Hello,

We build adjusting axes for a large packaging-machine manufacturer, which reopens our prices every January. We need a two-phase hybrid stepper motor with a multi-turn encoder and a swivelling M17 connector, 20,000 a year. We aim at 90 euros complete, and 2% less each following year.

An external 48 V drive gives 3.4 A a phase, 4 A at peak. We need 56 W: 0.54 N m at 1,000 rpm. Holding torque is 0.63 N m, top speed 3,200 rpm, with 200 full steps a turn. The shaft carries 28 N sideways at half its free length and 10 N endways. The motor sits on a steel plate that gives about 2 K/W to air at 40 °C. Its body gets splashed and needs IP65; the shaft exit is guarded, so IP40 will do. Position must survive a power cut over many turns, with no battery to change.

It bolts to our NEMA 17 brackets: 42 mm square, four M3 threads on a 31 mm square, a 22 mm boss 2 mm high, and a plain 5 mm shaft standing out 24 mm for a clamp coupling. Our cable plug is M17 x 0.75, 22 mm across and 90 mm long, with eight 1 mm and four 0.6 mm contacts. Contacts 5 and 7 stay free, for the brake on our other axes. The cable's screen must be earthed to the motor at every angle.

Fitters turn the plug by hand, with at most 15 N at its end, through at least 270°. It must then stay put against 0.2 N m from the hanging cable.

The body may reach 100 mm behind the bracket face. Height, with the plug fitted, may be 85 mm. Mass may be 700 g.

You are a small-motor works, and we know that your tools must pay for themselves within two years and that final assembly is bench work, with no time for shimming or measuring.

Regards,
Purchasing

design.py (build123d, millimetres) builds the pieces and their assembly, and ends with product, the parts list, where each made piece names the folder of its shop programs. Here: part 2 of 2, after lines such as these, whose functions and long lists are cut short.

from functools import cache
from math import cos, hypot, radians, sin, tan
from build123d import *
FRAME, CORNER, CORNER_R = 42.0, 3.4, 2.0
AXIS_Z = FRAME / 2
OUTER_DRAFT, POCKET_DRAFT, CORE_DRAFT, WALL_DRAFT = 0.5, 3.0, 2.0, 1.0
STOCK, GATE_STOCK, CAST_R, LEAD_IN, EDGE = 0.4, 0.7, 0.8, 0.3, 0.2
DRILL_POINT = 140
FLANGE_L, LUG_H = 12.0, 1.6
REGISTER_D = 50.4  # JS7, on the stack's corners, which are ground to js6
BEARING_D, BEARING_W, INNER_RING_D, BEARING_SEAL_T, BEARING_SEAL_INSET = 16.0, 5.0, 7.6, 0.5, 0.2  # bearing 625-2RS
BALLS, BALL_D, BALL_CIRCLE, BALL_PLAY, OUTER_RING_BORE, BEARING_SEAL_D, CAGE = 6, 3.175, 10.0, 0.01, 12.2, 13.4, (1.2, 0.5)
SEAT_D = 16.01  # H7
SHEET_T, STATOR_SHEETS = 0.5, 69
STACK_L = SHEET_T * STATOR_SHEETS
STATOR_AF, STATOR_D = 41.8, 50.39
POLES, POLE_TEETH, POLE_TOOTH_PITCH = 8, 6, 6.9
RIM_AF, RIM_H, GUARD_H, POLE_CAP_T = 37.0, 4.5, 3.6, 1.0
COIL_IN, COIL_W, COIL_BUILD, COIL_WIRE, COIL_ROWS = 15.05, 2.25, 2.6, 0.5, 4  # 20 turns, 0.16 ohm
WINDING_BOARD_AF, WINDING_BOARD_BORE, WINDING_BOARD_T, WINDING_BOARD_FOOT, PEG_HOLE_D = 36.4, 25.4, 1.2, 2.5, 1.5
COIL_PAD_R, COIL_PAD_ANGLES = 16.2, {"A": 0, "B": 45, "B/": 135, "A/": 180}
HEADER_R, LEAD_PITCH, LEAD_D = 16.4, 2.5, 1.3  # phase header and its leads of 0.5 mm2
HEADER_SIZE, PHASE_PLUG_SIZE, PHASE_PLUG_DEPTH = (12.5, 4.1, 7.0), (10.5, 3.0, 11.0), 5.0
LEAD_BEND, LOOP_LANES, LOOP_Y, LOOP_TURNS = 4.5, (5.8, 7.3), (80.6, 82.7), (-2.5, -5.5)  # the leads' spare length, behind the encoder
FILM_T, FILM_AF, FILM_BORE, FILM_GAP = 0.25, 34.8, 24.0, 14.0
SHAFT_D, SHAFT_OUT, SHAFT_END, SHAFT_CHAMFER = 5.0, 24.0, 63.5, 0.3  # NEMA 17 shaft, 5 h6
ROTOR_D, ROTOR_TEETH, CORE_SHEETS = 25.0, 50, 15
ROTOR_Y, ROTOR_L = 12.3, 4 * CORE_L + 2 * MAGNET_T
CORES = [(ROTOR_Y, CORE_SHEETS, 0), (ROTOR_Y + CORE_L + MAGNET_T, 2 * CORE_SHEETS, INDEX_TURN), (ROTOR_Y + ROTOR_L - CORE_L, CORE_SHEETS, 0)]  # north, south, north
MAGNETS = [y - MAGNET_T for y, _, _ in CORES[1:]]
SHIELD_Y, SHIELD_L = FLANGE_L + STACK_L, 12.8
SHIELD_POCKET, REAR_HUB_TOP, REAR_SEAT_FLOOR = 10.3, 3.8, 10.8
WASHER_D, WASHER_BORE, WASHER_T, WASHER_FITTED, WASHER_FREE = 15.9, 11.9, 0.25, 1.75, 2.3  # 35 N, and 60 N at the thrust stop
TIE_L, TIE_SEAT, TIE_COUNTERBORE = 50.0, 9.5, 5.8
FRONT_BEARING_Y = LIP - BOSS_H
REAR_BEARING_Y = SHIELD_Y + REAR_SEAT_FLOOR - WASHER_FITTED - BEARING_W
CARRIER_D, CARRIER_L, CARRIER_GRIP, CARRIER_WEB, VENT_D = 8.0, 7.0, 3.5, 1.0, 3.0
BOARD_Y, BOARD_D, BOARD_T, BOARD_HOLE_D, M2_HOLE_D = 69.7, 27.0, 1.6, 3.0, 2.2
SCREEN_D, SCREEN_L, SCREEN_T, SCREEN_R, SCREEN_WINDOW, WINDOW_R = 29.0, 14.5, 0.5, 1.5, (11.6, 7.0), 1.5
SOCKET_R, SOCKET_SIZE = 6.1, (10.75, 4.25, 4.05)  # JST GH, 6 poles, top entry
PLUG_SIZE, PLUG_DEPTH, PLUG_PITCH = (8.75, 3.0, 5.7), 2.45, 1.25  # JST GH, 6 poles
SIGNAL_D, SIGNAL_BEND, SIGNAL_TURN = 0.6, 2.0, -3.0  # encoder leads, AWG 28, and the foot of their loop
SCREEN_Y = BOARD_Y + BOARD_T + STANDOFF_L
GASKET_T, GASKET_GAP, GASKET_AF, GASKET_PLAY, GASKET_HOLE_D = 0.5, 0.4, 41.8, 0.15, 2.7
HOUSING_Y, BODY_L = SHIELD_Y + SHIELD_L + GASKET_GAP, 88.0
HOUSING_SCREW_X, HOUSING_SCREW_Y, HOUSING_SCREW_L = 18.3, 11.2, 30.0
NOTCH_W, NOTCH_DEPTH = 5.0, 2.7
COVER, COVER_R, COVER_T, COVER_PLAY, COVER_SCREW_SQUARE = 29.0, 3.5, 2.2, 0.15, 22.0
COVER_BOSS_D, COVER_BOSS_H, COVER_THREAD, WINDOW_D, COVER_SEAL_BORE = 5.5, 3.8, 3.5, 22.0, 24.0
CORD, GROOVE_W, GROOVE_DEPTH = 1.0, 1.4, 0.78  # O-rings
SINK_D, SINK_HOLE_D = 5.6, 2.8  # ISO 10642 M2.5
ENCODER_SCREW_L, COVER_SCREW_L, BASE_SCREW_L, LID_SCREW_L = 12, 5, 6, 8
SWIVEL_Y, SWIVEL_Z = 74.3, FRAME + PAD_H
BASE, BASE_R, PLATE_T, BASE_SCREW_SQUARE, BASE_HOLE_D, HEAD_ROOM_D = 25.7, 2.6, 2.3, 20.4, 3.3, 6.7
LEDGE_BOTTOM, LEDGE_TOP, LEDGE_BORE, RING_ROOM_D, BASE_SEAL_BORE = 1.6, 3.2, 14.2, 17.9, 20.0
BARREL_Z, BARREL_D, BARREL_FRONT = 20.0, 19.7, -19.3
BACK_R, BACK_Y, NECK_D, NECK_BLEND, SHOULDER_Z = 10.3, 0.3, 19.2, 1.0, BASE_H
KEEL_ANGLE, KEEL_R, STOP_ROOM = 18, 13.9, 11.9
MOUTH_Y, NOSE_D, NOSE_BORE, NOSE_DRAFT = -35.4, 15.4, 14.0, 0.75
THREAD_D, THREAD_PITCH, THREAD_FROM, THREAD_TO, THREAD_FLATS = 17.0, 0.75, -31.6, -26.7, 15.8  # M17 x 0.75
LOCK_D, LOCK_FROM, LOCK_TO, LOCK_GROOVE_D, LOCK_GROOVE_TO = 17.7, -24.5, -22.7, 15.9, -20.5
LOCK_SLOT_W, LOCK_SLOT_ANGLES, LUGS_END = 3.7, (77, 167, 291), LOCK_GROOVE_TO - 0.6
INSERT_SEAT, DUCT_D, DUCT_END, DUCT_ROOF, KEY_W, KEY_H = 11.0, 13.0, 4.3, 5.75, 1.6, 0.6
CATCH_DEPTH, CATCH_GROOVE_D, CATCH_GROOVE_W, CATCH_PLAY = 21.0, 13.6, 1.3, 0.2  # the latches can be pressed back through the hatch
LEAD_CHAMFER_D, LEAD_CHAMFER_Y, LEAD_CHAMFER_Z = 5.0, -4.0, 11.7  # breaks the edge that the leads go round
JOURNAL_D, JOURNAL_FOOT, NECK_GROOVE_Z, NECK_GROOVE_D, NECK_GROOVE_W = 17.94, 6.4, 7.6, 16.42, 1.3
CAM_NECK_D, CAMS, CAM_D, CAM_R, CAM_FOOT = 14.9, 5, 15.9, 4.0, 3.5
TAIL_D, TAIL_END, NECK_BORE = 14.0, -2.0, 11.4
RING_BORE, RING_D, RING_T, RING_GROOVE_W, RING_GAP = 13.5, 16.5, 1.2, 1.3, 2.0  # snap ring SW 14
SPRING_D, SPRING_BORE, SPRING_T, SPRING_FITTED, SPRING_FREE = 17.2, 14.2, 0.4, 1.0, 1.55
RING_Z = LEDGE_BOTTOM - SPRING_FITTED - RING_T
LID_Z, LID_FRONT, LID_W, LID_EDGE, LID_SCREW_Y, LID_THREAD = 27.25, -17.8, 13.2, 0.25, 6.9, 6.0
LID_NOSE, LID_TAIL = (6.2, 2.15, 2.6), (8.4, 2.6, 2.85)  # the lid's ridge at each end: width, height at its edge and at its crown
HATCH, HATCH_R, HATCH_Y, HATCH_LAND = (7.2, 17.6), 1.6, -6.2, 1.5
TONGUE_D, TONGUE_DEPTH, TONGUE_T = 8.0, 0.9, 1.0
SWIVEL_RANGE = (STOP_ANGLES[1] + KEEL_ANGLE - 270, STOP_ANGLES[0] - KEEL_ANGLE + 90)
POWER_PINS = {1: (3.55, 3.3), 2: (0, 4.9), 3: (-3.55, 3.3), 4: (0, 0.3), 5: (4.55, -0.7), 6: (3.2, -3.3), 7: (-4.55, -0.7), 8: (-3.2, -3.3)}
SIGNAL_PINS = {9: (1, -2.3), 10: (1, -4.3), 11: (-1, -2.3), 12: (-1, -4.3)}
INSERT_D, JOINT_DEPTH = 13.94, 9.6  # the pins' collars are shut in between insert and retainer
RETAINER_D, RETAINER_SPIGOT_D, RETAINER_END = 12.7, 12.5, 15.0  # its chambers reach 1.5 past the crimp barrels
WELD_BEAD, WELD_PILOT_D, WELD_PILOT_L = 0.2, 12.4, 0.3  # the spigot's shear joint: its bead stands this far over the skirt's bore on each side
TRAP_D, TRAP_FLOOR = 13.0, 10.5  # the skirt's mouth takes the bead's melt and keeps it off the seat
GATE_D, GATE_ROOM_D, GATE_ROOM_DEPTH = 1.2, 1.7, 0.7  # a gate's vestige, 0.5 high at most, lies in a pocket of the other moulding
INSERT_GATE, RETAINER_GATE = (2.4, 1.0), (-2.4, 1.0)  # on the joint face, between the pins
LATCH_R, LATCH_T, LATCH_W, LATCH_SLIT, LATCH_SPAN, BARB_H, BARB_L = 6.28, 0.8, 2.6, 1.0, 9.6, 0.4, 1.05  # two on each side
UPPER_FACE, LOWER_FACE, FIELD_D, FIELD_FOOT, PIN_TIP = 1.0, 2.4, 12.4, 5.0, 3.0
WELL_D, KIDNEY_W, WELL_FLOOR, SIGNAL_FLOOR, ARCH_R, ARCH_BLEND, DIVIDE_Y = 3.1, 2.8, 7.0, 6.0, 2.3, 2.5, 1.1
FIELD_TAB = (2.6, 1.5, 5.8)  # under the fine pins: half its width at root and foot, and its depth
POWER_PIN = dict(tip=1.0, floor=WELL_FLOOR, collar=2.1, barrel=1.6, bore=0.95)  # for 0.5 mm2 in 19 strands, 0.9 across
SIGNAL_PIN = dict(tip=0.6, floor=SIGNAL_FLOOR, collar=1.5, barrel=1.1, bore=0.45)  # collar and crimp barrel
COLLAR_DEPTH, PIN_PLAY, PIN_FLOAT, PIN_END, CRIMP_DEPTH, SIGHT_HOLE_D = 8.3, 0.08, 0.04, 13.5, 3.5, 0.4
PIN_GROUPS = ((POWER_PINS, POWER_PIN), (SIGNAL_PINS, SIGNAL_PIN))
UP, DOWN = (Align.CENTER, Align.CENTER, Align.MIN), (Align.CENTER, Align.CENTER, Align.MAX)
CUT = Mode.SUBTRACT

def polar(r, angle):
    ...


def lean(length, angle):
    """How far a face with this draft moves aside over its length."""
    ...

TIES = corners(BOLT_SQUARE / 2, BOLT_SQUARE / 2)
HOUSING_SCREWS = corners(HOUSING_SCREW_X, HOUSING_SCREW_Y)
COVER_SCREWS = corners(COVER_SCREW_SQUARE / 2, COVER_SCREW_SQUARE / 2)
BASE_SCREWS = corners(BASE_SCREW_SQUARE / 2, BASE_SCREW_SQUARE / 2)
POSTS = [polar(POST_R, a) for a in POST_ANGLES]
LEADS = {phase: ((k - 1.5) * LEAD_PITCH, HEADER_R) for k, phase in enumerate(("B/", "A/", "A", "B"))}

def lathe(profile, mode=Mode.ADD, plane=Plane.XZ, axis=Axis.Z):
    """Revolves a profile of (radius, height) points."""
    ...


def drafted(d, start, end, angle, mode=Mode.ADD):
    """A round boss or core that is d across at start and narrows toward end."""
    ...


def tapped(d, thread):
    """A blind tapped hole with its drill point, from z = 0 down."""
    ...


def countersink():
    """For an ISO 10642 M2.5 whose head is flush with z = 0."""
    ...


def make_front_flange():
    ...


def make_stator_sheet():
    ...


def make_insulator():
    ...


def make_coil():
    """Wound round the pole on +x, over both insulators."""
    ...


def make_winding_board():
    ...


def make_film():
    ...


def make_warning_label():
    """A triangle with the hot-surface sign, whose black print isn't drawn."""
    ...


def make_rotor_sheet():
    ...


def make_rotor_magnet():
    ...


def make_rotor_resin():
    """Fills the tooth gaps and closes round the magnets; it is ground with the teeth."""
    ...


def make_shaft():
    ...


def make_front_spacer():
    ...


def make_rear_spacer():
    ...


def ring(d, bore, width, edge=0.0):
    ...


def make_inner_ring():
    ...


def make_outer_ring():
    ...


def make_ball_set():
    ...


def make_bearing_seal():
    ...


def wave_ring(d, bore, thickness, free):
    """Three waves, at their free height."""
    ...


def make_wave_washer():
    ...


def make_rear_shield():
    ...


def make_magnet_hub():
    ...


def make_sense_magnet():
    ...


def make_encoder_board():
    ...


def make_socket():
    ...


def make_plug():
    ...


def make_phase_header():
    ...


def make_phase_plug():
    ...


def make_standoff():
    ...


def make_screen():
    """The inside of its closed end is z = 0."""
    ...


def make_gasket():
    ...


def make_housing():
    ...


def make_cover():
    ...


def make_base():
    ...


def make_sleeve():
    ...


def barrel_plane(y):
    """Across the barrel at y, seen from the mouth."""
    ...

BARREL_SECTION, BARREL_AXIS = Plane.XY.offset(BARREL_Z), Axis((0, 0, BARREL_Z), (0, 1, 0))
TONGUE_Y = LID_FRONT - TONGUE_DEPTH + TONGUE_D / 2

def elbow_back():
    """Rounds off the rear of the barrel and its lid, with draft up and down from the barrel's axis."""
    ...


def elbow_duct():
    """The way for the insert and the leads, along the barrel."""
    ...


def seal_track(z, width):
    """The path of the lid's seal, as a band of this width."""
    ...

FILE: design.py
@cache
def cast_elbow():
    with BuildPart() as lugs:  # thread and quick-lock collar, in three segments
        lathe([(0, THREAD_FROM), (THREAD_D / 2 + 0.25, THREAD_FROM), (THREAD_D / 2 + 0.38, LOCK_FROM), (LOCK_D / 2 + 0.25, LOCK_FROM), (LOCK_D / 2 + 0.33, LUGS_END), (0, LUGS_END)],
              plane=BARREL_SECTION, axis=BARREL_AXIS)
        with BuildSketch(barrel_plane(THREAD_FROM)):
            for angle in LOCK_SLOT_ANGLES:
                with PolarLocations(LOCK_D / 2, 1, angle):
                    Rectangle(6, LOCK_SLOT_W + 0.2)
        extrude(amount=THREAD_FROM - BARREL_FRONT, taper=1, mode=CUT)
        with BuildSketch(barrel_plane(THREAD_FROM)):
            with GridLocations(THREAD_FLATS + 4, 0, 2, 1):
                Rectangle(4.2, THREAD_D)
        extrude(amount=THREAD_FROM - LOCK_FROM, taper=1, mode=CUT)
    with BuildPart() as elbow:
        with BuildSketch(barrel_plane(BARREL_FRONT)):
            Circle(BARREL_D / 2)
        extrude(amount=BARREL_FRONT - BACK_R - 1)
        chamfer(elbow.edges().sort_by(Axis.Y)[0], LEAD_IN)
        add(elbow_back(), mode=Mode.INTERSECT)
        with BuildSketch(Plane.XY.offset(STOP_ROOM)):  # room for the base's stop, up to the keel
            Circle(KEEL_R)
            Polygon((0, 0), polar(2 * KEEL_R, 270 - KEEL_ANGLE), polar(2 * KEEL_R, 270 + KEEL_ANGLE), align=None, mode=CUT)
        extrude(amount=-3, mode=CUT)
        with BuildSketch(Plane.XY.offset(SHOULDER_Z)):
            Polygon((0, 0), polar(2 * KEEL_R, 270 - KEEL_ANGLE), polar(2 * KEEL_R, 270 + KEEL_ANGLE), align=None)
            Circle(KEEL_R, mode=Mode.INTERSECT)
        extrude(amount=STOP_ROOM - SHOULDER_Z)
        drafted(NECK_D + 2 * lean(BARREL_Z - SHOULDER_Z, 1), BARREL_Z, SHOULDER_Z, 1)
        seams = elbow.edges().filter_by(GeomType.BSPLINE).filter_by_position(Axis.Z, STOP_ROOM, BARREL_Z, inclusive=(False, False))
        fillet([e for e in seams if abs(e.center().X) > NECK_D / 3 and hypot(e.center().X, e.center().Y) < BARREL_D / 2], NECK_BLEND)
        drafted(JOURNAL_D + 0.7, SHOULDER_Z, JOURNAL_FOOT, 2)
        drafted(CAM_NECK_D, JOURNAL_FOOT, TAIL_END, 1.5)
        with PolarLocations(CAM_D / 2 - CAM_R, CAMS, 90), Locations((0, 0, CAM_FOOT)):
            Cone(CAM_R - 0.6, CAM_R, 1, align=UP)
            with Locations((0, 0, 1)):
                Cylinder(CAM_R, JOURNAL_FOOT - CAM_FOOT - 1, align=UP)
        root = NOSE_D / 2 + lean(LOCK_GROOVE_TO - MOUTH_Y, NOSE_DRAFT)
        lathe([(0, MOUTH_Y), (NOSE_D / 2, MOUTH_Y), (root, LOCK_GROOVE_TO), (root + 0.3, BARREL_FRONT - 0.4), (root + 0.9, BARREL_FRONT), (0, BARREL_FRONT)], plane=BARREL_SECTION, axis=BARREL_AXIS)
        add(lugs.part)
        with Locations((0, LID_FRONT, LID_Z)):
            Box(BARREL_D, 2 * BARREL_D, 5, align=(Align.CENTER, Align.MIN, Align.MIN), mode=CUT)
        add(elbow_duct(), mode=CUT)
        drafted(NECK_BORE, TAIL_END, BARREL_Z, 1.3, CUT)
        with BuildSketch(Plane.XY.offset(LID_Z)):
            with Locations((0, HATCH_Y)):
                RectangleRounded(*HATCH, HATCH_R)
        extrude(amount=-4, taper=4, mode=CUT)
        extrude(seal_track(LID_Z, GROOVE_W), -GROOVE_DEPTH, mode=CUT)
    return elbow.part


def nose_profile():
    """The turned outside of the nose: (radius, y) from the thread's start to the end of the groove behind the collar."""
    thread, lock, floor = THREAD_D / 2, LOCK_D / 2, LOCK_GROOVE_D / 2
    return [(floor, THREAD_FROM), (thread, THREAD_FROM + thread - floor), (thread, THREAD_TO), (floor, THREAD_TO), (floor, LOCK_FROM),
            (lock, LOCK_FROM), (lock, LOCK_TO), (floor, LOCK_TO), (floor, LOCK_GROOVE_TO)]


def neck_profile():
    """The turned outside of the neck, as two runs of (radius, z): the tail with its ring groove, and the journal with its seal groove."""
    tail, journal, ring_top = TAIL_D / 2, JOURNAL_D / 2, RING_Z + RING_GROOVE_W
    return ([(tail - 0.4, TAIL_END), (tail, TAIL_END + 0.4), (tail, RING_Z), (RING_BORE / 2, RING_Z), (RING_BORE / 2, ring_top), (tail, ring_top), (tail, CAM_FOOT)],
            [(journal - LEAD_IN, JOURNAL_FOOT), (journal, JOURNAL_FOOT + LEAD_IN), (journal, NECK_GROOVE_Z), (NECK_GROOVE_D / 2, NECK_GROOVE_Z),
             (NECK_GROOVE_D / 2, NECK_GROOVE_Z + NECK_GROOVE_W), (journal, NECK_GROOVE_Z + NECK_GROOVE_W), (journal, SHOULDER_Z)])


def make_elbow():
    with BuildPart() as elbow:
        add(cast_elbow())
        lathe([*nose_profile(), (BARREL_D, LOCK_GROOVE_TO), (BARREL_D, THREAD_FROM)], CUT, BARREL_SECTION, BARREL_AXIS)
        lathe([(0, MOUTH_Y), (NOSE_BORE / 2 + 0.1, MOUTH_Y), (NOSE_BORE / 2, MOUTH_Y + 0.3), (NOSE_BORE / 2, MOUTH_Y + INSERT_SEAT), (0, MOUTH_Y + INSERT_SEAT)], CUT, BARREL_SECTION, BARREL_AXIS)
        with BuildSketch(barrel_plane(MOUTH_Y + CATCH_DEPTH)):
            Circle(CATCH_GROOVE_D / 2)
        extrude(amount=-CATCH_GROOVE_W, mode=CUT)  # for the retainer's latches
        for run in neck_profile():
            lathe([*run, (NECK_D, run[-1][1]), (NECK_D, run[0][1])], CUT)
        with Locations((0, TONGUE_Y, LID_Z)):
            Cylinder(TONGUE_D / 2, TONGUE_T, align=UP, mode=CUT)
        with Locations((0, LEAD_CHAMFER_Y, LEAD_CHAMFER_Z)):
            Cone(0, LEAD_CHAMFER_D / 2, LEAD_CHAMFER_D / 2, align=UP, mode=CUT)
        with Locations((0, LEAD_CHAMFER_Y, LEAD_CHAMFER_Z + LEAD_CHAMFER_D / 2)):
            Cylinder(LEAD_CHAMFER_D / 2, LEAD_CHAMFER_D, align=UP, mode=CUT)
        with Locations((0, LID_SCREW_Y, LID_Z)):
            add(tapped(2.5, LID_THREAD), mode=CUT)
    return elbow.part


def lid_section(y, ridge):
    wide, edge, crown = ridge
    waist = ((LID_W + wide) / 4, (LID_EDGE + edge) / 2 + (0.13 if edge < 2.4 else -0.1))
    with BuildSketch(Plane((0, y, LID_Z), x_dir=(1, 0, 0), z_dir=(0, -1, 0))) as section:
        with BuildLine():
            Polyline((-LID_W / 2 + 0.05, LID_EDGE), (-LID_W / 2, 0), (LID_W / 2, 0), (LID_W / 2 - 0.05, LID_EDGE))
            ThreePointArc((-wide / 2, edge), (0, crown), (wide / 2, edge))
            for side in (1, -1):
                ThreePointArc((side * (LID_W / 2 - 0.05), LID_EDGE), (side * waist[0], waist[1]), (side * wide / 2, edge))
        make_face()
    return section.sketch


LID_SCREW_Z = LID_Z + LID_TAIL[2] - 0.15


def make_lid():
    with BuildPart() as lid:
        loft([lid_section(LID_FRONT + 0.05, LID_NOSE), lid_section(BACK_Y + BACK_R, LID_TAIL)], ruled=True)
        add(elbow_back(), mode=Mode.INTERSECT)
        with Locations((0, TONGUE_Y, LID_Z)):
            Cone(TONGUE_D / 2 - 0.08, TONGUE_D / 2 - 0.2, TONGUE_T - 0.06, align=UP)
        with Locations((0, LID_SCREW_Y, LID_SCREW_Z)):
            add(countersink(), mode=CUT)
    return lid.part


def make_lid_seal():
    with BuildPart() as seal:
        with BuildSketch() as track:
            RectangleRounded(HATCH[0] + 2 * HATCH_LAND, HATCH[1] + 2 * HATCH_LAND, HATCH_R + HATCH_LAND)
        path = track.wire()
        with BuildSketch(Plane(path @ 0, z_dir=path % 0)) as cord:
            Circle(CORD / 2)
        sweep(cord.sketch, path)
    return seal.part


def make_insert():
    root, foot, deep = FIELD_TAB
    with BuildPart() as insert:
        lathe([(0, UPPER_FACE), (INSERT_D / 2 - lean(INSERT_SEAT - UPPER_FACE, OUTER_DRAFT), UPPER_FACE), (INSERT_D / 2, INSERT_SEAT - EDGE), (INSERT_D / 2 - EDGE, INSERT_SEAT),
               (TRAP_D / 2, INSERT_SEAT), (TRAP_D / 2, TRAP_FLOOR), (RETAINER_SPIGOT_D / 2, TRAP_FLOOR), (RETAINER_SPIGOT_D / 2, JOINT_DEPTH), (0, JOINT_DEPTH)])
        with BuildSketch(Plane.XY.offset(UPPER_FACE)) as field:  # the lower field, under the arched dividing line
            Circle(FIELD_D / 2)
            with Locations((0, -FIELD_FOOT)):
                Rectangle(FIELD_D, FIELD_FOOT + DIVIDE_Y, align=(Align.CENTER, Align.MIN), mode=Mode.INTERSECT)
            with Locations(POWER_PINS[4]):
                Circle(ARCH_R)
            fillet(field.vertices().filter_by(lambda v: abs(v.Y - DIVIDE_Y) < 0.01 and abs(v.X) < ARCH_R), ARCH_BLEND)
            Polygon((-root, -FIELD_FOOT), (-foot, -deep), (foot, -deep), (root, -FIELD_FOOT), align=None)
            fillet(field.vertices().filter_by(lambda v: v.Y < 0.01 - FIELD_FOOT), CAST_R)
        extrude(amount=LOWER_FACE - UPPER_FACE, mode=CUT)
        with BuildSketch(Plane.XY.offset(UPPER_FACE)) as signal_well:
            Polygon((-0.9, -0.9), (-2.6, -2.3), (-2.2, -4.6), (-1.5, -5.2), (1.5, -5.2), (2.2, -4.6), (2.6, -2.3), (0.9, -0.9), align=None)
        extrude(signal_well.sketch, SIGNAL_FLOOR - UPPER_FACE, taper=1, mode=CUT)
        with BuildSketch(Plane.XY.offset(UPPER_FACE)) as wells:
            with Locations(*[POWER_PINS[n] for n in (1, 3, 4)]):
                Circle(WELL_D / 2)
            for a, b in ((5, 6), (7, 8)):
                middle = (Vector(POWER_PINS[a]) + Vector(POWER_PINS[b])) / 2
                SlotArc(Edge.make_three_point_arc(POWER_PINS[a], middle * 1.05, POWER_PINS[b]), KIDNEY_W)
            with BuildSketch() as shield:
                Polygon((0, 2.9), (2.9, 5.5), (0, 6.4), (-2.9, 5.5), align=None)
                fillet(shield.vertices().group_by(Axis.Y)[1], 0.25)
                fillet(shield.vertices().sort_by(Axis.Y)[0], 1.3)
                fillet(shield.vertices().sort_by(Axis.Y)[-1], 6)
        extrude(wells.sketch, WELL_FLOOR - UPPER_FACE, taper=1, mode=CUT)
        for places, pin in PIN_GROUPS:
            with Locations(*[(x, y, pin["floor"]) for x, y in places.values()]):
                Cylinder((pin["tip"] + PIN_PLAY) / 2, COLLAR_DEPTH - pin["floor"], align=UP, mode=CUT)
            with Locations(*[(x, y, COLLAR_DEPTH) for x, y in places.values()]):
                Cylinder((pin["collar"] + PIN_PLAY) / 2, JOINT_DEPTH - COLLAR_DEPTH, align=UP, mode=CUT)
        with Locations((*INSERT_GATE, JOINT_DEPTH)):  # the gate's pip, flush with the skirt
            Cone(GATE_D / 2 + lean(INSERT_SEAT - JOINT_DEPTH, CORE_DRAFT), GATE_D / 2, INSERT_SEAT - JOINT_DEPTH, align=UP)
        with Locations((*RETAINER_GATE, JOINT_DEPTH)):
            Cylinder(GATE_ROOM_D / 2, GATE_ROOM_DEPTH, align=DOWN, mode=CUT)
    return insert.part


def make_retainer():
    """Backs the pins' collars, walls in their crimp barrels and latches in the elbow. Its spigot is drawn as moulded, with the bead that melts in the weld."""
    catch, inside = CATCH_DEPTH + CATCH_PLAY, LATCH_R - LATCH_T
    pilot, bead, ramp = WELD_PILOT_D / 2, RETAINER_SPIGOT_D / 2 + WELD_BEAD, JOINT_DEPTH + WELD_PILOT_L
    with BuildPart() as latches:
        lathe([(inside, RETAINER_END), (LATCH_R, RETAINER_END), (LATCH_R, catch), (LATCH_R + BARB_H, catch), (LATCH_R + BARB_H, catch + EDGE),
               (LATCH_R - 0.1, catch + BARB_L), (inside + 0.07, catch + BARB_L)])
        with BuildSketch(Plane.XY.offset(RETAINER_END)):
            with GridLocations(0, LATCH_W + LATCH_SLIT, 1, 2):
                Rectangle(2 * INSERT_D, LATCH_W)
            Rectangle(LATCH_SPAN, INSERT_D, mode=CUT)
        extrude(amount=catch + BARB_L - RETAINER_END, taper=OUTER_DRAFT, mode=Mode.INTERSECT)
    with BuildPart() as retainer:
        lathe([(0, JOINT_DEPTH), (pilot, JOINT_DEPTH), (pilot, ramp), (bead, ramp + bead - pilot), (bead, TRAP_FLOOR), (RETAINER_D / 2, TRAP_FLOOR), (LATCH_R, RETAINER_END), (0, RETAINER_END)])
        add(latches.part)
        for places, pin in PIN_GROUPS:
            with Locations(*[(x, y, JOINT_DEPTH) for x, y in places.values()]):
                Cylinder((pin["barrel"] + PIN_PLAY) / 2, RETAINER_END - JOINT_DEPTH, align=UP, mode=CUT)
        with Locations((*INSERT_GATE, JOINT_DEPTH)):
            Cylinder(GATE_ROOM_D / 2, INSERT_SEAT - JOINT_DEPTH + GATE_ROOM_DEPTH, align=UP, mode=CUT)
        with BuildSketch(Plane.XY.offset(RETAINER_END)):
            with Locations((0, -DUCT_D / 2)):
                Rectangle(KEY_W + 0.45, 2 * (KEY_H + 0.25))
        extrude(amount=INSERT_SEAT - RETAINER_END, taper=0.6, mode=CUT)
    return retainer.part


def pin_profile(pin):
    """The pin as headed, with its barrel still solid."""
    tip, collar, barrel = (pin[k] / 2 for k in ("tip", "collar", "barrel"))
    front, back = COLLAR_DEPTH, JOINT_DEPTH - PIN_FLOAT
    return [(0, PIN_TIP), (tip * 0.55, PIN_TIP), (tip, PIN_TIP + tip), (tip, front), (collar, front), (collar, back), (barrel, back), (barrel, PIN_END), (0, PIN_END)]


SIGHT_HOLE_DEPTH = PIN_END - CRIMP_DEPTH + 2 * SIGHT_HOLE_D


def contact(pin):
    bore = pin["bore"] / 2
    with BuildPart() as part:
        lathe(pin_profile(pin))
        lathe([(0, PIN_END), (bore, PIN_END), (bore, PIN_END - CRIMP_DEPTH + bore / tan(radians(DRILL_POINT / 2))), (0, PIN_END - CRIMP_DEPTH)], CUT)
        with Locations((0, 0, SIGHT_HOLE_DEPTH)):
            Cylinder(SIGHT_HOLE_D / 2, pin["barrel"], rotation=(0, 90, 0), align=UP, mode=CUT)  # shows that the wire is home
    return part.part


def make_power_pin():
    return contact(POWER_PIN)


def make_signal_pin():
    return contact(SIGNAL_PIN)


# Standard parts

def make_snap_ring():
    with BuildPart() as snap:
        add(ring(RING_D, RING_BORE, RING_T))
        Box(RING_GAP, RING_D, 2 * RING_D, align=(Align.CENTER, Align.MIN, Align.CENTER), mode=CUT)
    return snap.part


def make_swivel_spring():
    return wave_ring(SPRING_D, SPRING_BORE, SPRING_T, SPRING_FREE)


def make_o_ring(bore):
    with BuildPart() as o_ring:
        Torus((bore + CORD) / 2, CORD / 2)
    return o_ring.part


def shank(d, length):
    return [(d / 2, 0.12 * d - length), (0.38 * d, -length), (0, -length)]


def hexagon_socket(top, across, depth):
    with BuildSketch(Plane.XY.offset(top)) as socket:
        RegularPolygon(across / 2, 6, major_radius=False)
    extrude(socket.sketch, -depth, mode=CUT)


def make_cap_screw(d, length):
    head, key = {2: (3.8, 1.5), 2.5: (4.5, 2), 3: (5.5, 2.5)}[d]
    with BuildPart() as screw:
        lathe([(0, d), (head / 2 - 0.08 * d, d), (head / 2, 0.9 * d), (head / 2, 0), (d / 2, 0), *shank(d, length)])
        hexagon_socket(d, key, 0.55 * d)
    return screw.part


def make_sunk_screw(length):
    with BuildPart() as screw:
        lathe([(0, 0), (SINK_D / 2, 0), (2.5 / 2, (2.5 - SINK_D) / 2), *shank(2.5, length)])
        hexagon_socket(0, 1.5, 1.1)
    return screw.part


def make_pan_screw(length):
    with BuildPart() as screw:
        lathe([(0, 2.4), (1.6, 2.35), (2.5, 2.05), (2.8, 1.7), (2.8, 0), (1.5, 0), *shank(3, length)])
        with BuildSketch(Plane.XY.offset(2.4)):
            Rectangle(3, 0.7)
            Rectangle(0.7, 3)
        extrude(amount=-1.4, mode=CUT)
    return screw.part


# Places

def along(y, x=0.0, up=0.0, turn=0.0):
    """On the shaft's axis at y, with the piece's z to the rear."""
    return Location(Plane((0, y, AXIS_Z), x_dir=(-1, 0, 0), z_dir=(0, 1, 0))) * Pos(x, up) * Rot(0, 0, turn)


def reversed_at(y):
    return along(y) * Rot(0, 180, 0)


def beside_stack(side):
    """Upright on one side of the stack, in the middle of its length."""
    return Location(Plane((side * STATOR_AF / 2, FLANGE_L + STACK_L / 2, AXIS_Z), x_dir=(0, side, 0), z_dir=(side, 0, 0)))


def in_mouth(x=0.0, up=0.0):
    return Pos(0, 0, SWIVEL_Z + BARREL_Z - AXIS_Z) * along(SWIVEL_Y + MOUTH_Y, x, up)


SWIVEL = Location((0, SWIVEL_Y, SWIVEL_Z))
BEARINGS = (FRONT_BEARING_Y, REAR_BEARING_Y)
SEAL_LIFT = GROOVE_DEPTH - CORD / 2  # from a sealed face to the middle of its O-ring
HEADER_Y = SHIELD_Y + RIM_H + WINDING_BOARD_T
PHASE_PLUG_Y = HEADER_Y + HEADER_SIZE[2] - PHASE_PLUG_DEPTH
PLUG_Y = BOARD_Y + BOARD_T + SOCKET_SIZE[2] - PLUG_DEPTH

if __name__ == "__main__":
    stator_sheet, rotor_sheet, rotor_magnet, insulator, coil = make_stator_sheet(), make_rotor_sheet(), make_rotor_magnet(), make_insulator(), make_coil()
    inner_ring, outer_ring, ball_set, bearing_seal, standoff = make_inner_ring(), make_outer_ring(), make_ball_set(), make_bearing_seal(), make_standoff()
    tie_screw, housing_screw, encoder_screw = make_cap_screw(3, TIE_L), make_cap_screw(2.5, HOUSING_SCREW_L), make_cap_screw(2, ENCODER_SCREW_L)
    cover_screw, base_screw, power_pin, signal_pin = make_sunk_screw(COVER_SCREW_L), make_pan_screw(BASE_SCREW_L), make_power_pin(), make_signal_pin()
    warning_label = make_warning_label()
    assembly = Compound(children=[
        along(0) * make_front_flange(),  # Front flange-1
        *[along(FLANGE_L + k * SHEET_T) * stator_sheet for k in range(STATOR_SHEETS)],  # Stator sheet
        reversed_at(FLANGE_L) * insulator,  # Insulator-1
        along(SHIELD_Y) * insulator,  # Insulator-2
        *[along(FLANGE_L + STACK_L / 2, turn=k * 360 / POLES) * coil for k in range(POLES)],  # Coil
        along(SHIELD_Y + RIM_H) * make_winding_board(),  # Winding board-1
        along(HEADER_Y, up=HEADER_R) * make_phase_header(),  # Phase header-1
        along(PHASE_PLUG_Y, up=HEADER_R) * make_phase_plug(),  # Phase plug-1
        along(0) * make_shaft(),  # Shaft-1
        *[along(y + k * SHEET_T, turn=turn) * rotor_sheet for y, sheets, turn in CORES for k in range(sheets)],  # Rotor sheet
        *[along(y) * rotor_magnet for y in MAGNETS],  # Rotor magnet
        along(0) * make_rotor_resin(),  # Rotor resin-1
        reversed_at(ROTOR_Y) * make_front_spacer(),  # Front spacer-1
        along(ROTOR_Y + ROTOR_L) * make_rear_spacer(),  # Rear spacer-1
        *[along(y) * inner_ring for y in BEARINGS],  # Bearing inner ring
        *[along(y) * outer_ring for y in BEARINGS],  # Bearing outer ring
        *[along(y + BEARING_W / 2) * ball_set for y in BEARINGS],  # Bearing ball set
        *[along(y + z) * bearing_seal for y in BEARINGS for z in (BEARING_SEAL_INSET, BEARING_W - BEARING_SEAL_INSET - BEARING_SEAL_T)],  # Bearing seal
        along(REAR_BEARING_Y + BEARING_W + (WASHER_FITTED - WASHER_FREE) / 2) * make_wave_washer(),  # Wave washer-1
        along(SHIELD_Y) * make_rear_shield(),  # Rear shield-1
        along(SHIELD_Y + SHIELD_POCKET - FILM_T) * make_film(),  # Insulating film-1
        *[along(SHIELD_Y + TIE_SEAT, x, y) * tie_screw for x, y in TIES],  # Tie screw
        along(SHAFT_END - CARRIER_GRIP) * make_magnet_hub(),  # Magnet hub-1
        along(SHAFT_END + CARRIER_WEB) * make_sense_magnet(),  # Encoder magnet-1
        along(BOARD_Y) * make_encoder_board(),  # Encoder board-1
        along(BOARD_Y + BOARD_T, up=SOCKET_R) * make_socket(),  # Encoder socket-1
        along(PLUG_Y, up=SOCKET_R) * make_plug(),  # Encoder plug-1
        *[along(BOARD_Y + BOARD_T, x, y) * standoff for x, y in POSTS],  # Standoff
        along(SCREEN_Y) * make_screen(),  # Encoder screen-1

        *[along(SCREEN_Y + SCREEN_T, x, y) * encoder_screw for x, y in POSTS],  # Encoder screw
        along(HOUSING_Y - (GASKET_GAP + GASKET_T) / 2) * make_gasket(),  # Housing gasket-1
        along(HOUSING_Y) * make_housing(),  # Encoder housing-1
        *[along(BODY_L - NOTCH_DEPTH, x, y) * housing_screw for x, y in HOUSING_SCREWS],  # Housing screw
        along(BODY_L - COVER_T + SEAL_LIFT) * make_o_ring(COVER_SEAL_BORE),  # Cover seal-1
        along(BODY_L - COVER_T) * make_cover(),  # Rear cover-1
        *[along(BODY_L, x, y) * cover_screw for x, y in COVER_SCREWS],  # Cover screw
        SWIVEL * Pos(0, 0, SEAL_LIFT) * make_o_ring(BASE_SEAL_BORE),  # Base seal-1
        SWIVEL * make_base(),  # Connector base-1
        *[SWIVEL * Pos(x, y, PLATE_T) * base_screw for x, y in BASE_SCREWS],  # Base screw
        SWIVEL * Pos(0, 0, LEDGE_TOP) * make_sleeve(),  # Friction sleeve-1
        SWIVEL * make_elbow(),  # Elbow shell-1
        SWIVEL * Pos(0, 0, NECK_GROOVE_Z + NECK_GROOVE_W / 2) * make_o_ring(16),  # Swivel seal-1
        SWIVEL * Pos(0, 0, LEDGE_BOTTOM - (SPRING_FITTED + SPRING_FREE) / 2) * make_swivel_spring(),  # Swivel spring-1
        SWIVEL * Pos(0, 0, RING_Z) * make_snap_ring(),  # Snap ring-1
        in_mouth() * make_insert(),  # Contact insert-1
        in_mouth() * make_retainer(),  # Contact retainer-1
        *[in_mouth(x, y) * power_pin for x, y in POWER_PINS.values()],  # Power pin
        *[in_mouth(x, y) * signal_pin for x, y in SIGNAL_PINS.values()],  # Signal pin
        SWIVEL * Pos(0, HATCH_Y, LID_Z - SEAL_LIFT) * make_lid_seal(),  # Lid seal-1
        SWIVEL * make_lid(),  # Elbow lid-1
        SWIVEL * Pos(0, LID_SCREW_Y, LID_SCREW_Z) * make_sunk_screw(LID_SCREW_L),  # Lid screw-1
        *[beside_stack(side) * warning_label for side in (1, -1)],  # Warning label
    ])

    def copies(name, count):
        return [f"{name}-{k + 1}" for k in range(count)]

    def chain(names, how):
        return [[a, b, how] for a, b in zip(names[1:], names)]

    def put(names, way, travel):
        return {"put": [names] if isinstance(names, str) else names, "from": way, "travel": travel}

    def point(body, x, y, up, way):
        """A cable's point, with x and up as in the motor pieces."""
        return [body, [round(-x, 2), round(y, 2), round(AXIS_Z + up, 2)], [-way[0], way[2], way[1]]]

    FRONT, REAR, ABOVE, BELOW = [0, -1, 0], [0, 1, 0], [0, 0, 1], [0, 0, -1]
    BACKWARD, FORWARD, RISING, FALLING = (0, 0, 1), (0, 0, -1), (0, 1, 0), (0, -1, 0)
    STATOR, ROTOR, COILS = copies("Stator sheet", STATOR_SHEETS), copies("Rotor sheet", 4 * CORE_SHEETS), copies("Coil", POLES)
    PINS = copies("Power pin", len(POWER_PINS)) + copies("Signal pin", len(SIGNAL_PINS))
    PACKS = {"front core": ROTOR[:CORE_SHEETS], "middle core": ROTOR[CORE_SHEETS:-CORE_SHEETS], "rear core": ROTOR[-CORE_SHEETS:]}
    ROTOR_STACK = [*PACKS["front core"], "Rotor magnet-1", *PACKS["middle core"], "Rotor magnet-2", *PACKS["rear core"]]
    BEARING = "deep groove ball bearing 625-2RS, 5 x 16 x 5"
    NECK_FOOT, BARREL_UP = FRAME - AXIS_Z, SWIVEL_Z + BARREL_Z - AXIS_Z

    def up_the_neck(x, y, pin, bend):
        """From the foot of the neck, through the swivel and round the elbow to a pin's crimp barrel."""
        px, up = {**POWER_PINS, **SIGNAL_PINS}[pin]
        return [point("frame", x, y, NECK_FOOT, RISING), point("elbow", x, y, BARREL_UP + up - bend, RISING), point("elbow", x, y - bend, BARREL_UP + up, FORWARD),
                *(point("elbow", px, SWIVEL_Y + MOUTH_Y + depth, BARREL_UP + up, FORWARD) for depth in (RETAINER_END + 1, PIN_END))]

    def phase_lead(phase, x, y, pin, colour):
        """From its plug over the screen, down behind it and up on the other side: 70 spare, for the swivel and to plug in with the housing held back."""
        start, up = LEADS[phase]
        side, outer = 1 if start > 0 else -1, abs(start) > LEAD_PITCH
        lane, (down_y, up_y), turn, top = LOOP_LANES[outer], LOOP_Y, LOOP_TURNS[start < 0], up - LEAD_BEND
        over = side * (lane - LEAD_D)
        way = [(start, PHASE_PLUG_Y + PHASE_PLUG_SIZE[2], up, BACKWARD), (over, PLUG_Y, up, BACKWARD), (over, down_y - LEAD_BEND, up, BACKWARD),
               (over, down_y, top, FALLING), (side * lane, down_y, SOCKET_R, FALLING), (side * lane, down_y, turn, FALLING),
               (0, (down_y + up_y) / 2, turn - lane, (-side, 0, 0.2)), (-side * lane, up_y, turn, RISING), (-side * lane, up_y, SOCKET_R, RISING),
               (x / 2 - side * lane / 3, (y + up_y) / 2 + 0.5, up, (side * 0.4, 1, -0.8))]
        return {"d": LEAD_D, "finish": f"{colour} plastic", "through": [*(point("frame", *p) for p in way), *up_the_neck(x, y, pin, LEAD_BEND + 1)]}

    def encoder_lead(pole, x, y, pin, colour):
        """From its plug down behind the screen, back up under the cover and over the screen: 25 spare, of which the swivel's twist takes 6."""
        start, end, r = (pole - 3.5) * PLUG_PITCH, PLUG_Y + PLUG_SIZE[2], SIGNAL_BEND
        way = [(start, end, SOCKET_R, BACKWARD), (start, end + r, SOCKET_R - r, FALLING), (start, end + r, SIGNAL_TURN, FALLING), (start, end + 2 * r, SIGNAL_TURN - r, BACKWARD),
               (start, end + 3 * r, SIGNAL_TURN, RISING), (start, end + 3 * r, SOCKET_R - r, RISING), (start, end + r, SCREEN_D / 2 - r, (0, 1, -0.8)), (start, y + 3, HEADER_R + 0.3, (0, 0.5, -1))]
        return {"d": SIGNAL_D, "finish": f"{colour} plastic", "through": [*(point("frame", *p) for p in way), *up_the_neck(x, y, pin, 3.2)]}

    HEAD = POLE_CAP_T + COIL_BUILD  # height of a coil's head above the stack

    def coil_end(angle):
        x, up = polar(COIL_PAD_R, angle)
        return {"d": COIL_WIRE, "finish": "copper", "through": [point("frame", x, SHIELD_Y + HEAD, up, BACKWARD), point("frame", x, SHIELD_Y + RIM_H, up, BACKWARD)]}

    def crossover(start, end, r):
        """The unbroken wire from one coil of a phase to the next, over the front coil heads."""
        steps, way = abs(end - start) // 15, 1 if end > start else -1
        heights = [COIL_WIRE / 2] + [2 * COIL_WIRE] * (steps - 1) + [COIL_WIRE / 2]
        angles = [start + way * 4, *(start + way * 15 * k for k in range(1, steps)), end - way * 4]
        return {"d": COIL_WIRE, "finish": "copper", "through": [point("frame", polar(r, a)[0], FLANGE_L - HEAD - h, polar(r, a)[1], (*polar(1, a + 90 * way), 0)) for a, h in zip(angles, heights)]}

    def made(folder, material, finish, **more):
        return {"folder": folder, "material": material, "finish": finish, **more}

    def end_shield(register_z, floor_z):
        """Register and bearing seat centre the rotor in the air gap; they are cut in one set-up."""
        return {"features": [{"at": [0, 0, register_z], "d": REGISTER_D, "size": "JS7"}, {"at": [0, 0, floor_z], "d": SEAT_D, "size": "JS7", "position": 0.02},
                             {"at": [BEARING_SEAL_D / 2, 0, floor_z], "place": 0.03}]}

    CASTING, PLATED = "#d4d5d6 aluminium", "#cfd0cf nickel"
    product = {
        "name": "Hybrid stepper motor 42 mm with absolute encoder and M17 swivel connector",
        "yearly": 20000,
        "pieces": {
            "Front flange": made("front_flange", "aluminium A380", CASTING),
            "Stator sheet": made("stator_sheet", "electrical steel M400-50A", "#a9aaac steel"),  # the bonded stack is varnished outside, which isn't drawn
            "Insulator": made("insulator", "PA6-GF30", "white plastic"),  # heat-stabilised, for class B
            "Coil": {"bought": "enamelled copper winding wire 0.5 mm class F, 20 turns, 4 A", "material": "copper", "finish": "copper", "grams": 3.2},
            "Winding board": made("winding_board", "FR4", "green plastic"),
            "Phase header": {"bought": "shrouded pin header, 2.5 mm pitch, 4 poles, keyed, 5 A, 125 C", "material": "PA6-GF30 V0", "finish": "black plastic", "grams": 0.5},
            "Phase plug": {"bought": "latching crimp plug, 2.5 mm pitch, 4 poles, keyed, 5 A, 125 C", "material": "PA6", "finish": "black plastic", "grams": 0.6},
            "Shaft": made("shaft", "stainless steel 303", "stainless steel"),
            "Rotor sheet": made("rotor_sheet", "electrical steel M400-50A", "steel"),
            "Rotor magnet": {"bought": "NdFeB ring magnet N35SH 22 x 5.3 x 2, axial", "material": "steel", "finish": "nickel", "grams": 5.4},  # NdFeB listed as steel
            "Rotor resin": {"bought": "epoxy potting resin, class B", "material": "resin", "finish": "#2f9e82 plastic", "grams": 1.4},
            "Front spacer": made("front_spacer", "PA6-GF30", "black plastic"),
            "Rear spacer": made("rear_spacer", "PA6-GF30", "white plastic"),
            "Bearing inner ring": {"bought": BEARING, "material": "bearing steel 100Cr6", "finish": "steel", "grams": 0.9},
            "Bearing outer ring": {"bought": BEARING, "material": "bearing steel 100Cr6", "finish": "steel", "grams": 2.9},
            "Bearing ball set": {"bought": BEARING, "material": "bearing steel 100Cr6", "finish": "steel", "grams": 0.9},
            "Bearing seal": {"bought": BEARING, "material": "rubber NBR", "finish": "black rubber", "grams": 0.1},
            "Wave washer": {"bought": "wave spring washer SSB-0063 for a 16 mm bearing, 3 waves, free height 2.3, 44 N at 1.6", "material": "spring steel", "finish": "blackened steel", "grams": 0.18, "flexible": True},
            "Rear shield": made("rear_shield", "aluminium A380", CASTING),
            "Insulating film": made("film", "PET", "white plastic"),
            "Tie screw": {"bought": f"ISO4762 M3x{TIE_L:.0f}"},
            "Magnet hub": made("magnet_hub", "brass C360", "brass"),
            "Encoder magnet": {"bought": "NdFeB disc magnet N35SH 6 x 2.5, diametric", "material": "steel", "finish": "nickel", "grams": 0.53},  # NdFeB listed as steel
            "Encoder board": made("encoder_board", "FR4", "green plastic"),
            "Encoder socket": {"bought": "JST BM06B-GHS-TBT socket, 6 poles, 1 A, 105 C", "material": "PA6", "finish": "white plastic", "grams": 0.25},
            "Encoder plug": {"bought": "JST GHR-06V-S latching plug, 6 poles, 1 A, 105 C", "material": "PBT-GF30", "finish": "white plastic", "grams": 0.2},
            "Standoff": {"bought": "solder-on spacer WA-SMST, 4.35 x 2.25 x 6, tinned", "material": "steel", "finish": "#d8d8d4 steel", "grams": 0.53},
            "Encoder screen": made("screen", "steel DC01", "zinc steel"),
            "Encoder screw": {"bought": f"ISO4762 M2x{ENCODER_SCREW_L}"},
            "Housing gasket": made("gasket", "rubber NBR", "black rubber"),
            "Encoder housing": made("housing", "aluminium A380", CASTING),
            "Housing screw": {"bought": f"ISO4762 M2.5x{HOUSING_SCREW_L:.0f}", "finish": "stainless steel"},
            "Cover seal": {"bought": f"ORING {COVER_SEAL_BORE:.0f}x1", "material": "rubber NBR"},
            "Rear cover": made("cover", "aluminium A380", CASTING),
            "Cover screw": {"bought": f"ISO10642 M2.5x{COVER_SCREW_L}", "finish": "stainless steel"},
            "Base seal": {"bought": "ORING 20x1", "material": "rubber NBR"},
            "Connector base": made("base", "zinc", PLATED),
            "Base screw": {"bought": f"ISO7045 M3x{BASE_SCREW_L}", "finish": "stainless steel"},
            "Friction sleeve": made("sleeve", "TPU", "white plastic"),
            "Elbow shell": made("elbow", "zinc", PLATED),
            "Swivel seal": {"bought": "ORING 16x1", "material": "rubber NBR"},
            "Swivel spring": {"bought": "wave spring washer 14.2 x 17.2 x 0.4, overlap type, 3 waves, free height 1.55, 70 N at 1.0", "material": "stainless spring steel 301", "finish": "stainless steel", "grams": 0.24, "flexible": True},
            "Snap ring": {"bought": "snap ring SW 14 (retaining clip for shafts)", "material": "spring steel", "finish": "blackened steel", "grams": 0.49, "flexible": True},
            "Contact insert": made("insert", "PA6-GF30 V0", "black plastic"),  # a halogen-free grade with CTI 600: 48 V needs 0.6 of creepage, and the least is 1.0
            "Contact retainer": made("retainer", "PA6-GF30 V0", "black plastic"),
            "Power pin": made("power_pin", "brass C260", "gold"),
            "Signal pin": made("signal_pin", "brass C260", "gold"),
            "Lid seal": {"bought": "O-ring 17 x 1 NBR, laid in an oblong groove", "material": "rubber NBR", "finish": "black rubber", "grams": 0.06},
            "Elbow lid": made("lid", "zinc", PLATED),
            "Lid screw": {"bought": f"ISO10642 M2.5x{LID_SCREW_L}", "finish": "stainless steel"},
            "Warning label": {"bought": "hot-surface warning label W017, triangle 25 mm, polyester, 150 C", "material": "PET", "finish": "yellow plastic", "grams": 0.04},
        },
        "bodies": {
            "frame": ["Front flange-1"],
            "rotor": ["Shaft-1", *ROTOR_STACK, "Rotor resin-1", "Front spacer-1", "Rear spacer-1", *copies("Bearing inner ring", 2), *copies("Bearing ball set", 2), "Magnet hub-1", "Encoder magnet-1"],
            "elbow": ["Elbow shell-1", "Swivel seal-1", "Swivel spring-1", "Snap ring-1", "Contact insert-1", "Contact retainer-1", *PINS, "Lid seal-1", "Elbow lid-1", "Lid screw-1"],
        },
        # Every screw is set with threadlocker, which seals the tie screws' threads too, and both faces of the stack have sealant; neither is drawn
        "joins": [
            *chain(STATOR, "glue"),  # bonding varnish
            *[[c, i, "tie"] for c in COILS for i in copies("Insulator", 2)],  # wound round both
            ["Winding board-1", "Insulator-2", "glue"],  # on its pegs, by the winding's varnish
            *[[sheet, "Shaft-1", "press"] for sheet in ROTOR],
            *chain(ROTOR_STACK, "glue"), ["Rotor resin-1", ROTOR[CORE_SHEETS - 1], "glue"],  # the resin bonds to every sheet and both magnets
            *[[r, "Shaft-1", "press"] for r in copies("Bearing inner ring", 2)],
            ["Insulating film-1", "Rear shield-1", "glue"],
            *[[label, STATOR[STATOR_SHEETS // 2], "glue"] for label in copies("Warning label", 2)],
            ["Magnet hub-1", "Shaft-1", "glue"], ["Encoder magnet-1", "Magnet hub-1", "glue"],
            ["Encoder socket-1", "Encoder board-1", "solder"], ["Encoder plug-1", "Encoder socket-1", "snap"],
            ["Phase header-1", "Winding board-1", "solder"], ["Phase plug-1", "Phase header-1", "snap"],
            *[[s, "Encoder board-1", "solder"] for s in copies("Standoff", 3)],
            ["Snap ring-1", "Elbow shell-1", "snap"], ["Contact retainer-1", "Elbow shell-1", "snap"],
            ["Contact retainer-1", "Contact insert-1", "weld"],  # ultrasonic, a shear joint all round the spigot
        ],
        "joints": [
            {"name": "shaft", "type": "hinge", "on": "frame", "moves": "rotor", "at": [0, 0, AXIS_Z], "axis": FRONT},
            {"name": "swivel", "type": "hinge", "on": "frame", "moves": "elbow", "at": [0, SWIVEL_Y, SWIVEL_Z], "axis": ABOVE, "range": list(SWIVEL_RANGE), "holds_by": ["Friction sleeve-1", "Elbow shell-1"]},
        ],
        "stops": [{"joint": "swivel", "at": end, "between": ["Elbow shell-1", "Connector base-1"]} for end in SWIVEL_RANGE],
        "drives": [{"joint": "shaft", "by": ["Stator sheet-8", "Rotor sheet-8"], "rated": 0.54, "peak": 0.63, "speed": 3200 * 6, "brake": False}],
        "tools": [{"on": "Shaft-1", "at": [0, -SHAFT_OUT / 2, AXIS_Z], "payload_kg": 2.85}],
        # Supply rails, all from the external drive, which also holds the current control and the stop circuit:
        #   phase A, 48 V chopped, 3.4 A, 4 A peak: pins 2 and 4, 0.5 mm2 leads, phase plug, winding board, coils 1, 7, 3 and 5 in series, 0.6 ohm
        #   phase B, the same: pins 1 and 3, 0.5 mm2 leads, phase plug, winding board, coils 2, 8, 6 and 4 in series, 0.6 ohm
        #   encoder, 5 V, 0.1 A: pins 6 (+) and 8 (0 V), AWG 28 leads, encoder plug, encoder board, which makes its own 3.3 V
        #   BiSS-C with position and temperature: pins 9 and 10 (data), 11 and 12 (clock), AWG 28 leads, the same plug, a TVS array on each pair at its socket
        #   leads are crimped in the pins, but soldered in 6 and 8, whose barrels are too wide for AWG 28
        #   pins 5 and 7 serve the brake of other versions and are not wired
        #   screen and earth: plug's shell, elbow, its sprung shoulder, base, housing, rear shield, and from its posts the encoder's screen and guard ring
        "cables": [
            phase_lead("A", 0, SWIVEL_Y + 3.4, 2, "red"), phase_lead("A/", 0.4, SWIVEL_Y + 1.5, 4, "blue"),
            phase_lead("B", -2.6, SWIVEL_Y + 2.6, 3, "green"), phase_lead("B/", 2.6, SWIVEL_Y + 2.6, 1, "black"),
            encoder_lead(1, -3.2, SWIVEL_Y - 1.5, 8, "black"), encoder_lead(2, -1.5, SWIVEL_Y - 0.5, 11, "green"), encoder_lead(3, -0.7, SWIVEL_Y - 1.5, 12, "yellow"),
            encoder_lead(4, 0.7, SWIVEL_Y - 1.5, 10, "brown"), encoder_lead(5, 1.5, SWIVEL_Y - 0.5, 9, "white"), encoder_lead(6, 3.2, SWIVEL_Y - 1.5, 6, "red"),
            *[coil_end(angle) for angle in COIL_PAD_ANGLES.values()],
            crossover(0, -90, 15.4), crossover(-90, -270, 15.4), crossover(90, 180, 16.4),
            crossover(45, -45, 15.9), crossover(-45, -135, 15.9), crossover(-135, -225, 15.9),
        ],
        "order": [
            {"put": ["Front flange-1"]},
            {"group": "stator", "steps": [
                {"put": STATOR[:1]}, *[put(sheet, REAR, 5) for sheet in STATOR[1:]],
                put("Insulator-1", FRONT, 25), put("Insulator-2", REAR, 25),
                *[{"put": [c], "in_place": "wound"} for c in COILS],
                {"group": "winding board", "steps": [{"put": ["Winding board-1"]}, put("Phase header-1", REAR, 5)]}, put("@winding board", REAR, 10)]},
            put("@stator", REAR, 20),
            # Each core is stacked on pins through its index holes and baked into one pack; the press holds it by the same holes
            *[{"group": name, "steps": [{"put": pack[:1]}, *[put(sheet, REAR, 5) for sheet in pack[1:]]]} for name, pack in PACKS.items()],
            {"group": "rotor", "steps": [
                {"put": ["Shaft-1"]}, *[put(piece, REAR, 55) for piece in ("@front core", "Rotor magnet-1", "@middle core", "Rotor magnet-2", "@rear core")],
                {"put": ["Rotor resin-1"], "in_place": "poured"},
                put("Front spacer-1", FRONT, 40), put("Rear spacer-1", REAR, 25),
                put(["Bearing inner ring-1", "Bearing outer ring-1", "Bearing ball set-1", "Bearing seal-1", "Bearing seal-2"], FRONT, 35),
                put(["Bearing inner ring-2", "Bearing outer ring-2", "Bearing ball set-2", "Bearing seal-3", "Bearing seal-4"], REAR, 20)]},
            put("@rotor", REAR, 85),
            {"group": "shield", "steps": [{"put": ["Rear shield-1"]}, put("Insulating film-1", FRONT, 15)]},
            put("Wave washer-1", REAR, 12), put("@shield", REAR, 25), put(copies("Tie screw", 4), REAR, 70),
            {"group": "magnet", "steps": [{"put": ["Magnet hub-1"]}, put("Encoder magnet-1", REAR, 6)]},
            put("@magnet", REAR, 12),
            {"group": "board", "steps": [{"put": ["Encoder board-1"]}, put("Encoder socket-1", REAR, 5), put(copies("Standoff", 3), REAR, 10)]},
            put("@board", REAR, 10), put("Encoder screen-1", REAR, 25), put(copies("Encoder screw", 3), REAR, 16),
            put("Housing gasket-1", REAR, 25),
            # The swivel is built on the bench, where its spring and snap ring go straight in at the base's open underside
            {"group": "swivel", "steps": [
                {"put": ["Connector base-1"]}, put("Friction sleeve-1", ABOVE, 12),
                {"group": "elbow", "steps": [{"put": ["Elbow shell-1"]}, put("Swivel seal-1", BELOW, 12)]},
                put("@elbow", ABOVE, 16), put("Swivel spring-1", BELOW, 6), put("Snap ring-1", BELOW, 6)]},
            {"group": "housing", "steps": [
                {"put": ["Encoder housing-1"]}, put("Base seal-1", ABOVE, 5), put("@swivel", ABOVE, 10), put(["Base screw-1", "Base screw-2"], ABOVE, 35),
                # The elbow is swung aside to drive the two front screws
                *[{"put": [name], "path": [[0, 0, BASE_SCREW_L + 0.5], [15 * side, -15, 0]]} for name, side in (("Base screw-3", -1), ("Base screw-4", 1))],
                # The harness is made on the bench and fed in at the mouth; its free ends then click into the two plugs, and the unit is tested
                {"group": "insert", "steps": [{"put": ["Contact retainer-1"]}, put(PINS, FRONT, 10), put("Contact insert-1", FRONT, 12)]},
                put("@insert", FRONT, 25), put("Lid seal-1", ABOVE, 6), {"put": ["Elbow lid-1"], "path": [[0, 1.2, 0], [0, 0, 8]]}, put("Lid screw-1", ABOVE, 12)]},
            put("Phase plug-1", REAR, 8),  # in the open, with the housing held back on the leads' spare length
            put("@housing", REAR, 30), put(copies("Housing screw", 4), REAR, 36),
            put("Encoder plug-1", REAR, 16),  # straight in through the rear window, where the spare leads are laid too
            put("Cover seal-1", REAR, 6), put("Rear cover-1", REAR, 8), put(copies("Cover screw", 4), REAR, 10),
            put("Warning label-1", [1, 0, 0], 10), put("Warning label-2", [-1, 0, 0], 10),
        ],
        "show": [
            *[{"move": {"shaft": 45 * k}, "seconds": 0.3} for k in (1, 2, 3, 4)],
            {"move": {"swivel": -180}, "seconds": 1.2},
            {"move": {"shaft": 1440}, "seconds": 2, "steady": True},
            {"move": {"swivel": 0, "shaft": 0}, "seconds": 1.8},
        ],
        "tolerances": {"Front flange": end_shield(FLANGE_L + LEAD_IN, FRONT_BEARING_Y), "Rear shield": end_shield(-LEAD_IN, REAR_SEAT_FLOOR)},
        "stands": False,
        "mounted": ["Front flange-1"],
        # The ratings hold on a steel plate of 200 x 200 x 15 in air of 40 C (2 K/W), and fall 2% a degree above it
        "spec": {
            "size": [FRAME, SHAFT_OUT + BODY_L, 73.6], "grams": 560, "volts": 48, "watts": 56, "ip": 40,  # the body is sealed to IP65, the shaft exit is IP40
            "mates": [["Front flange-1", "NEMA 17"], ["Elbow shell-1", "M17x0.75"]],
            "loads": [{"on": "Shaft-1", "newtons": 28, "way": BELOW, "at": [0, -SHAFT_OUT / 2, AXIS_Z]}, {"on": "Shaft-1", "newtons": 10, "way": REAR, "at": [0, -SHAFT_OUT, AXIS_Z]},
                      {"joint": "shaft", "newton_metres": 0.63}],
        },
    }
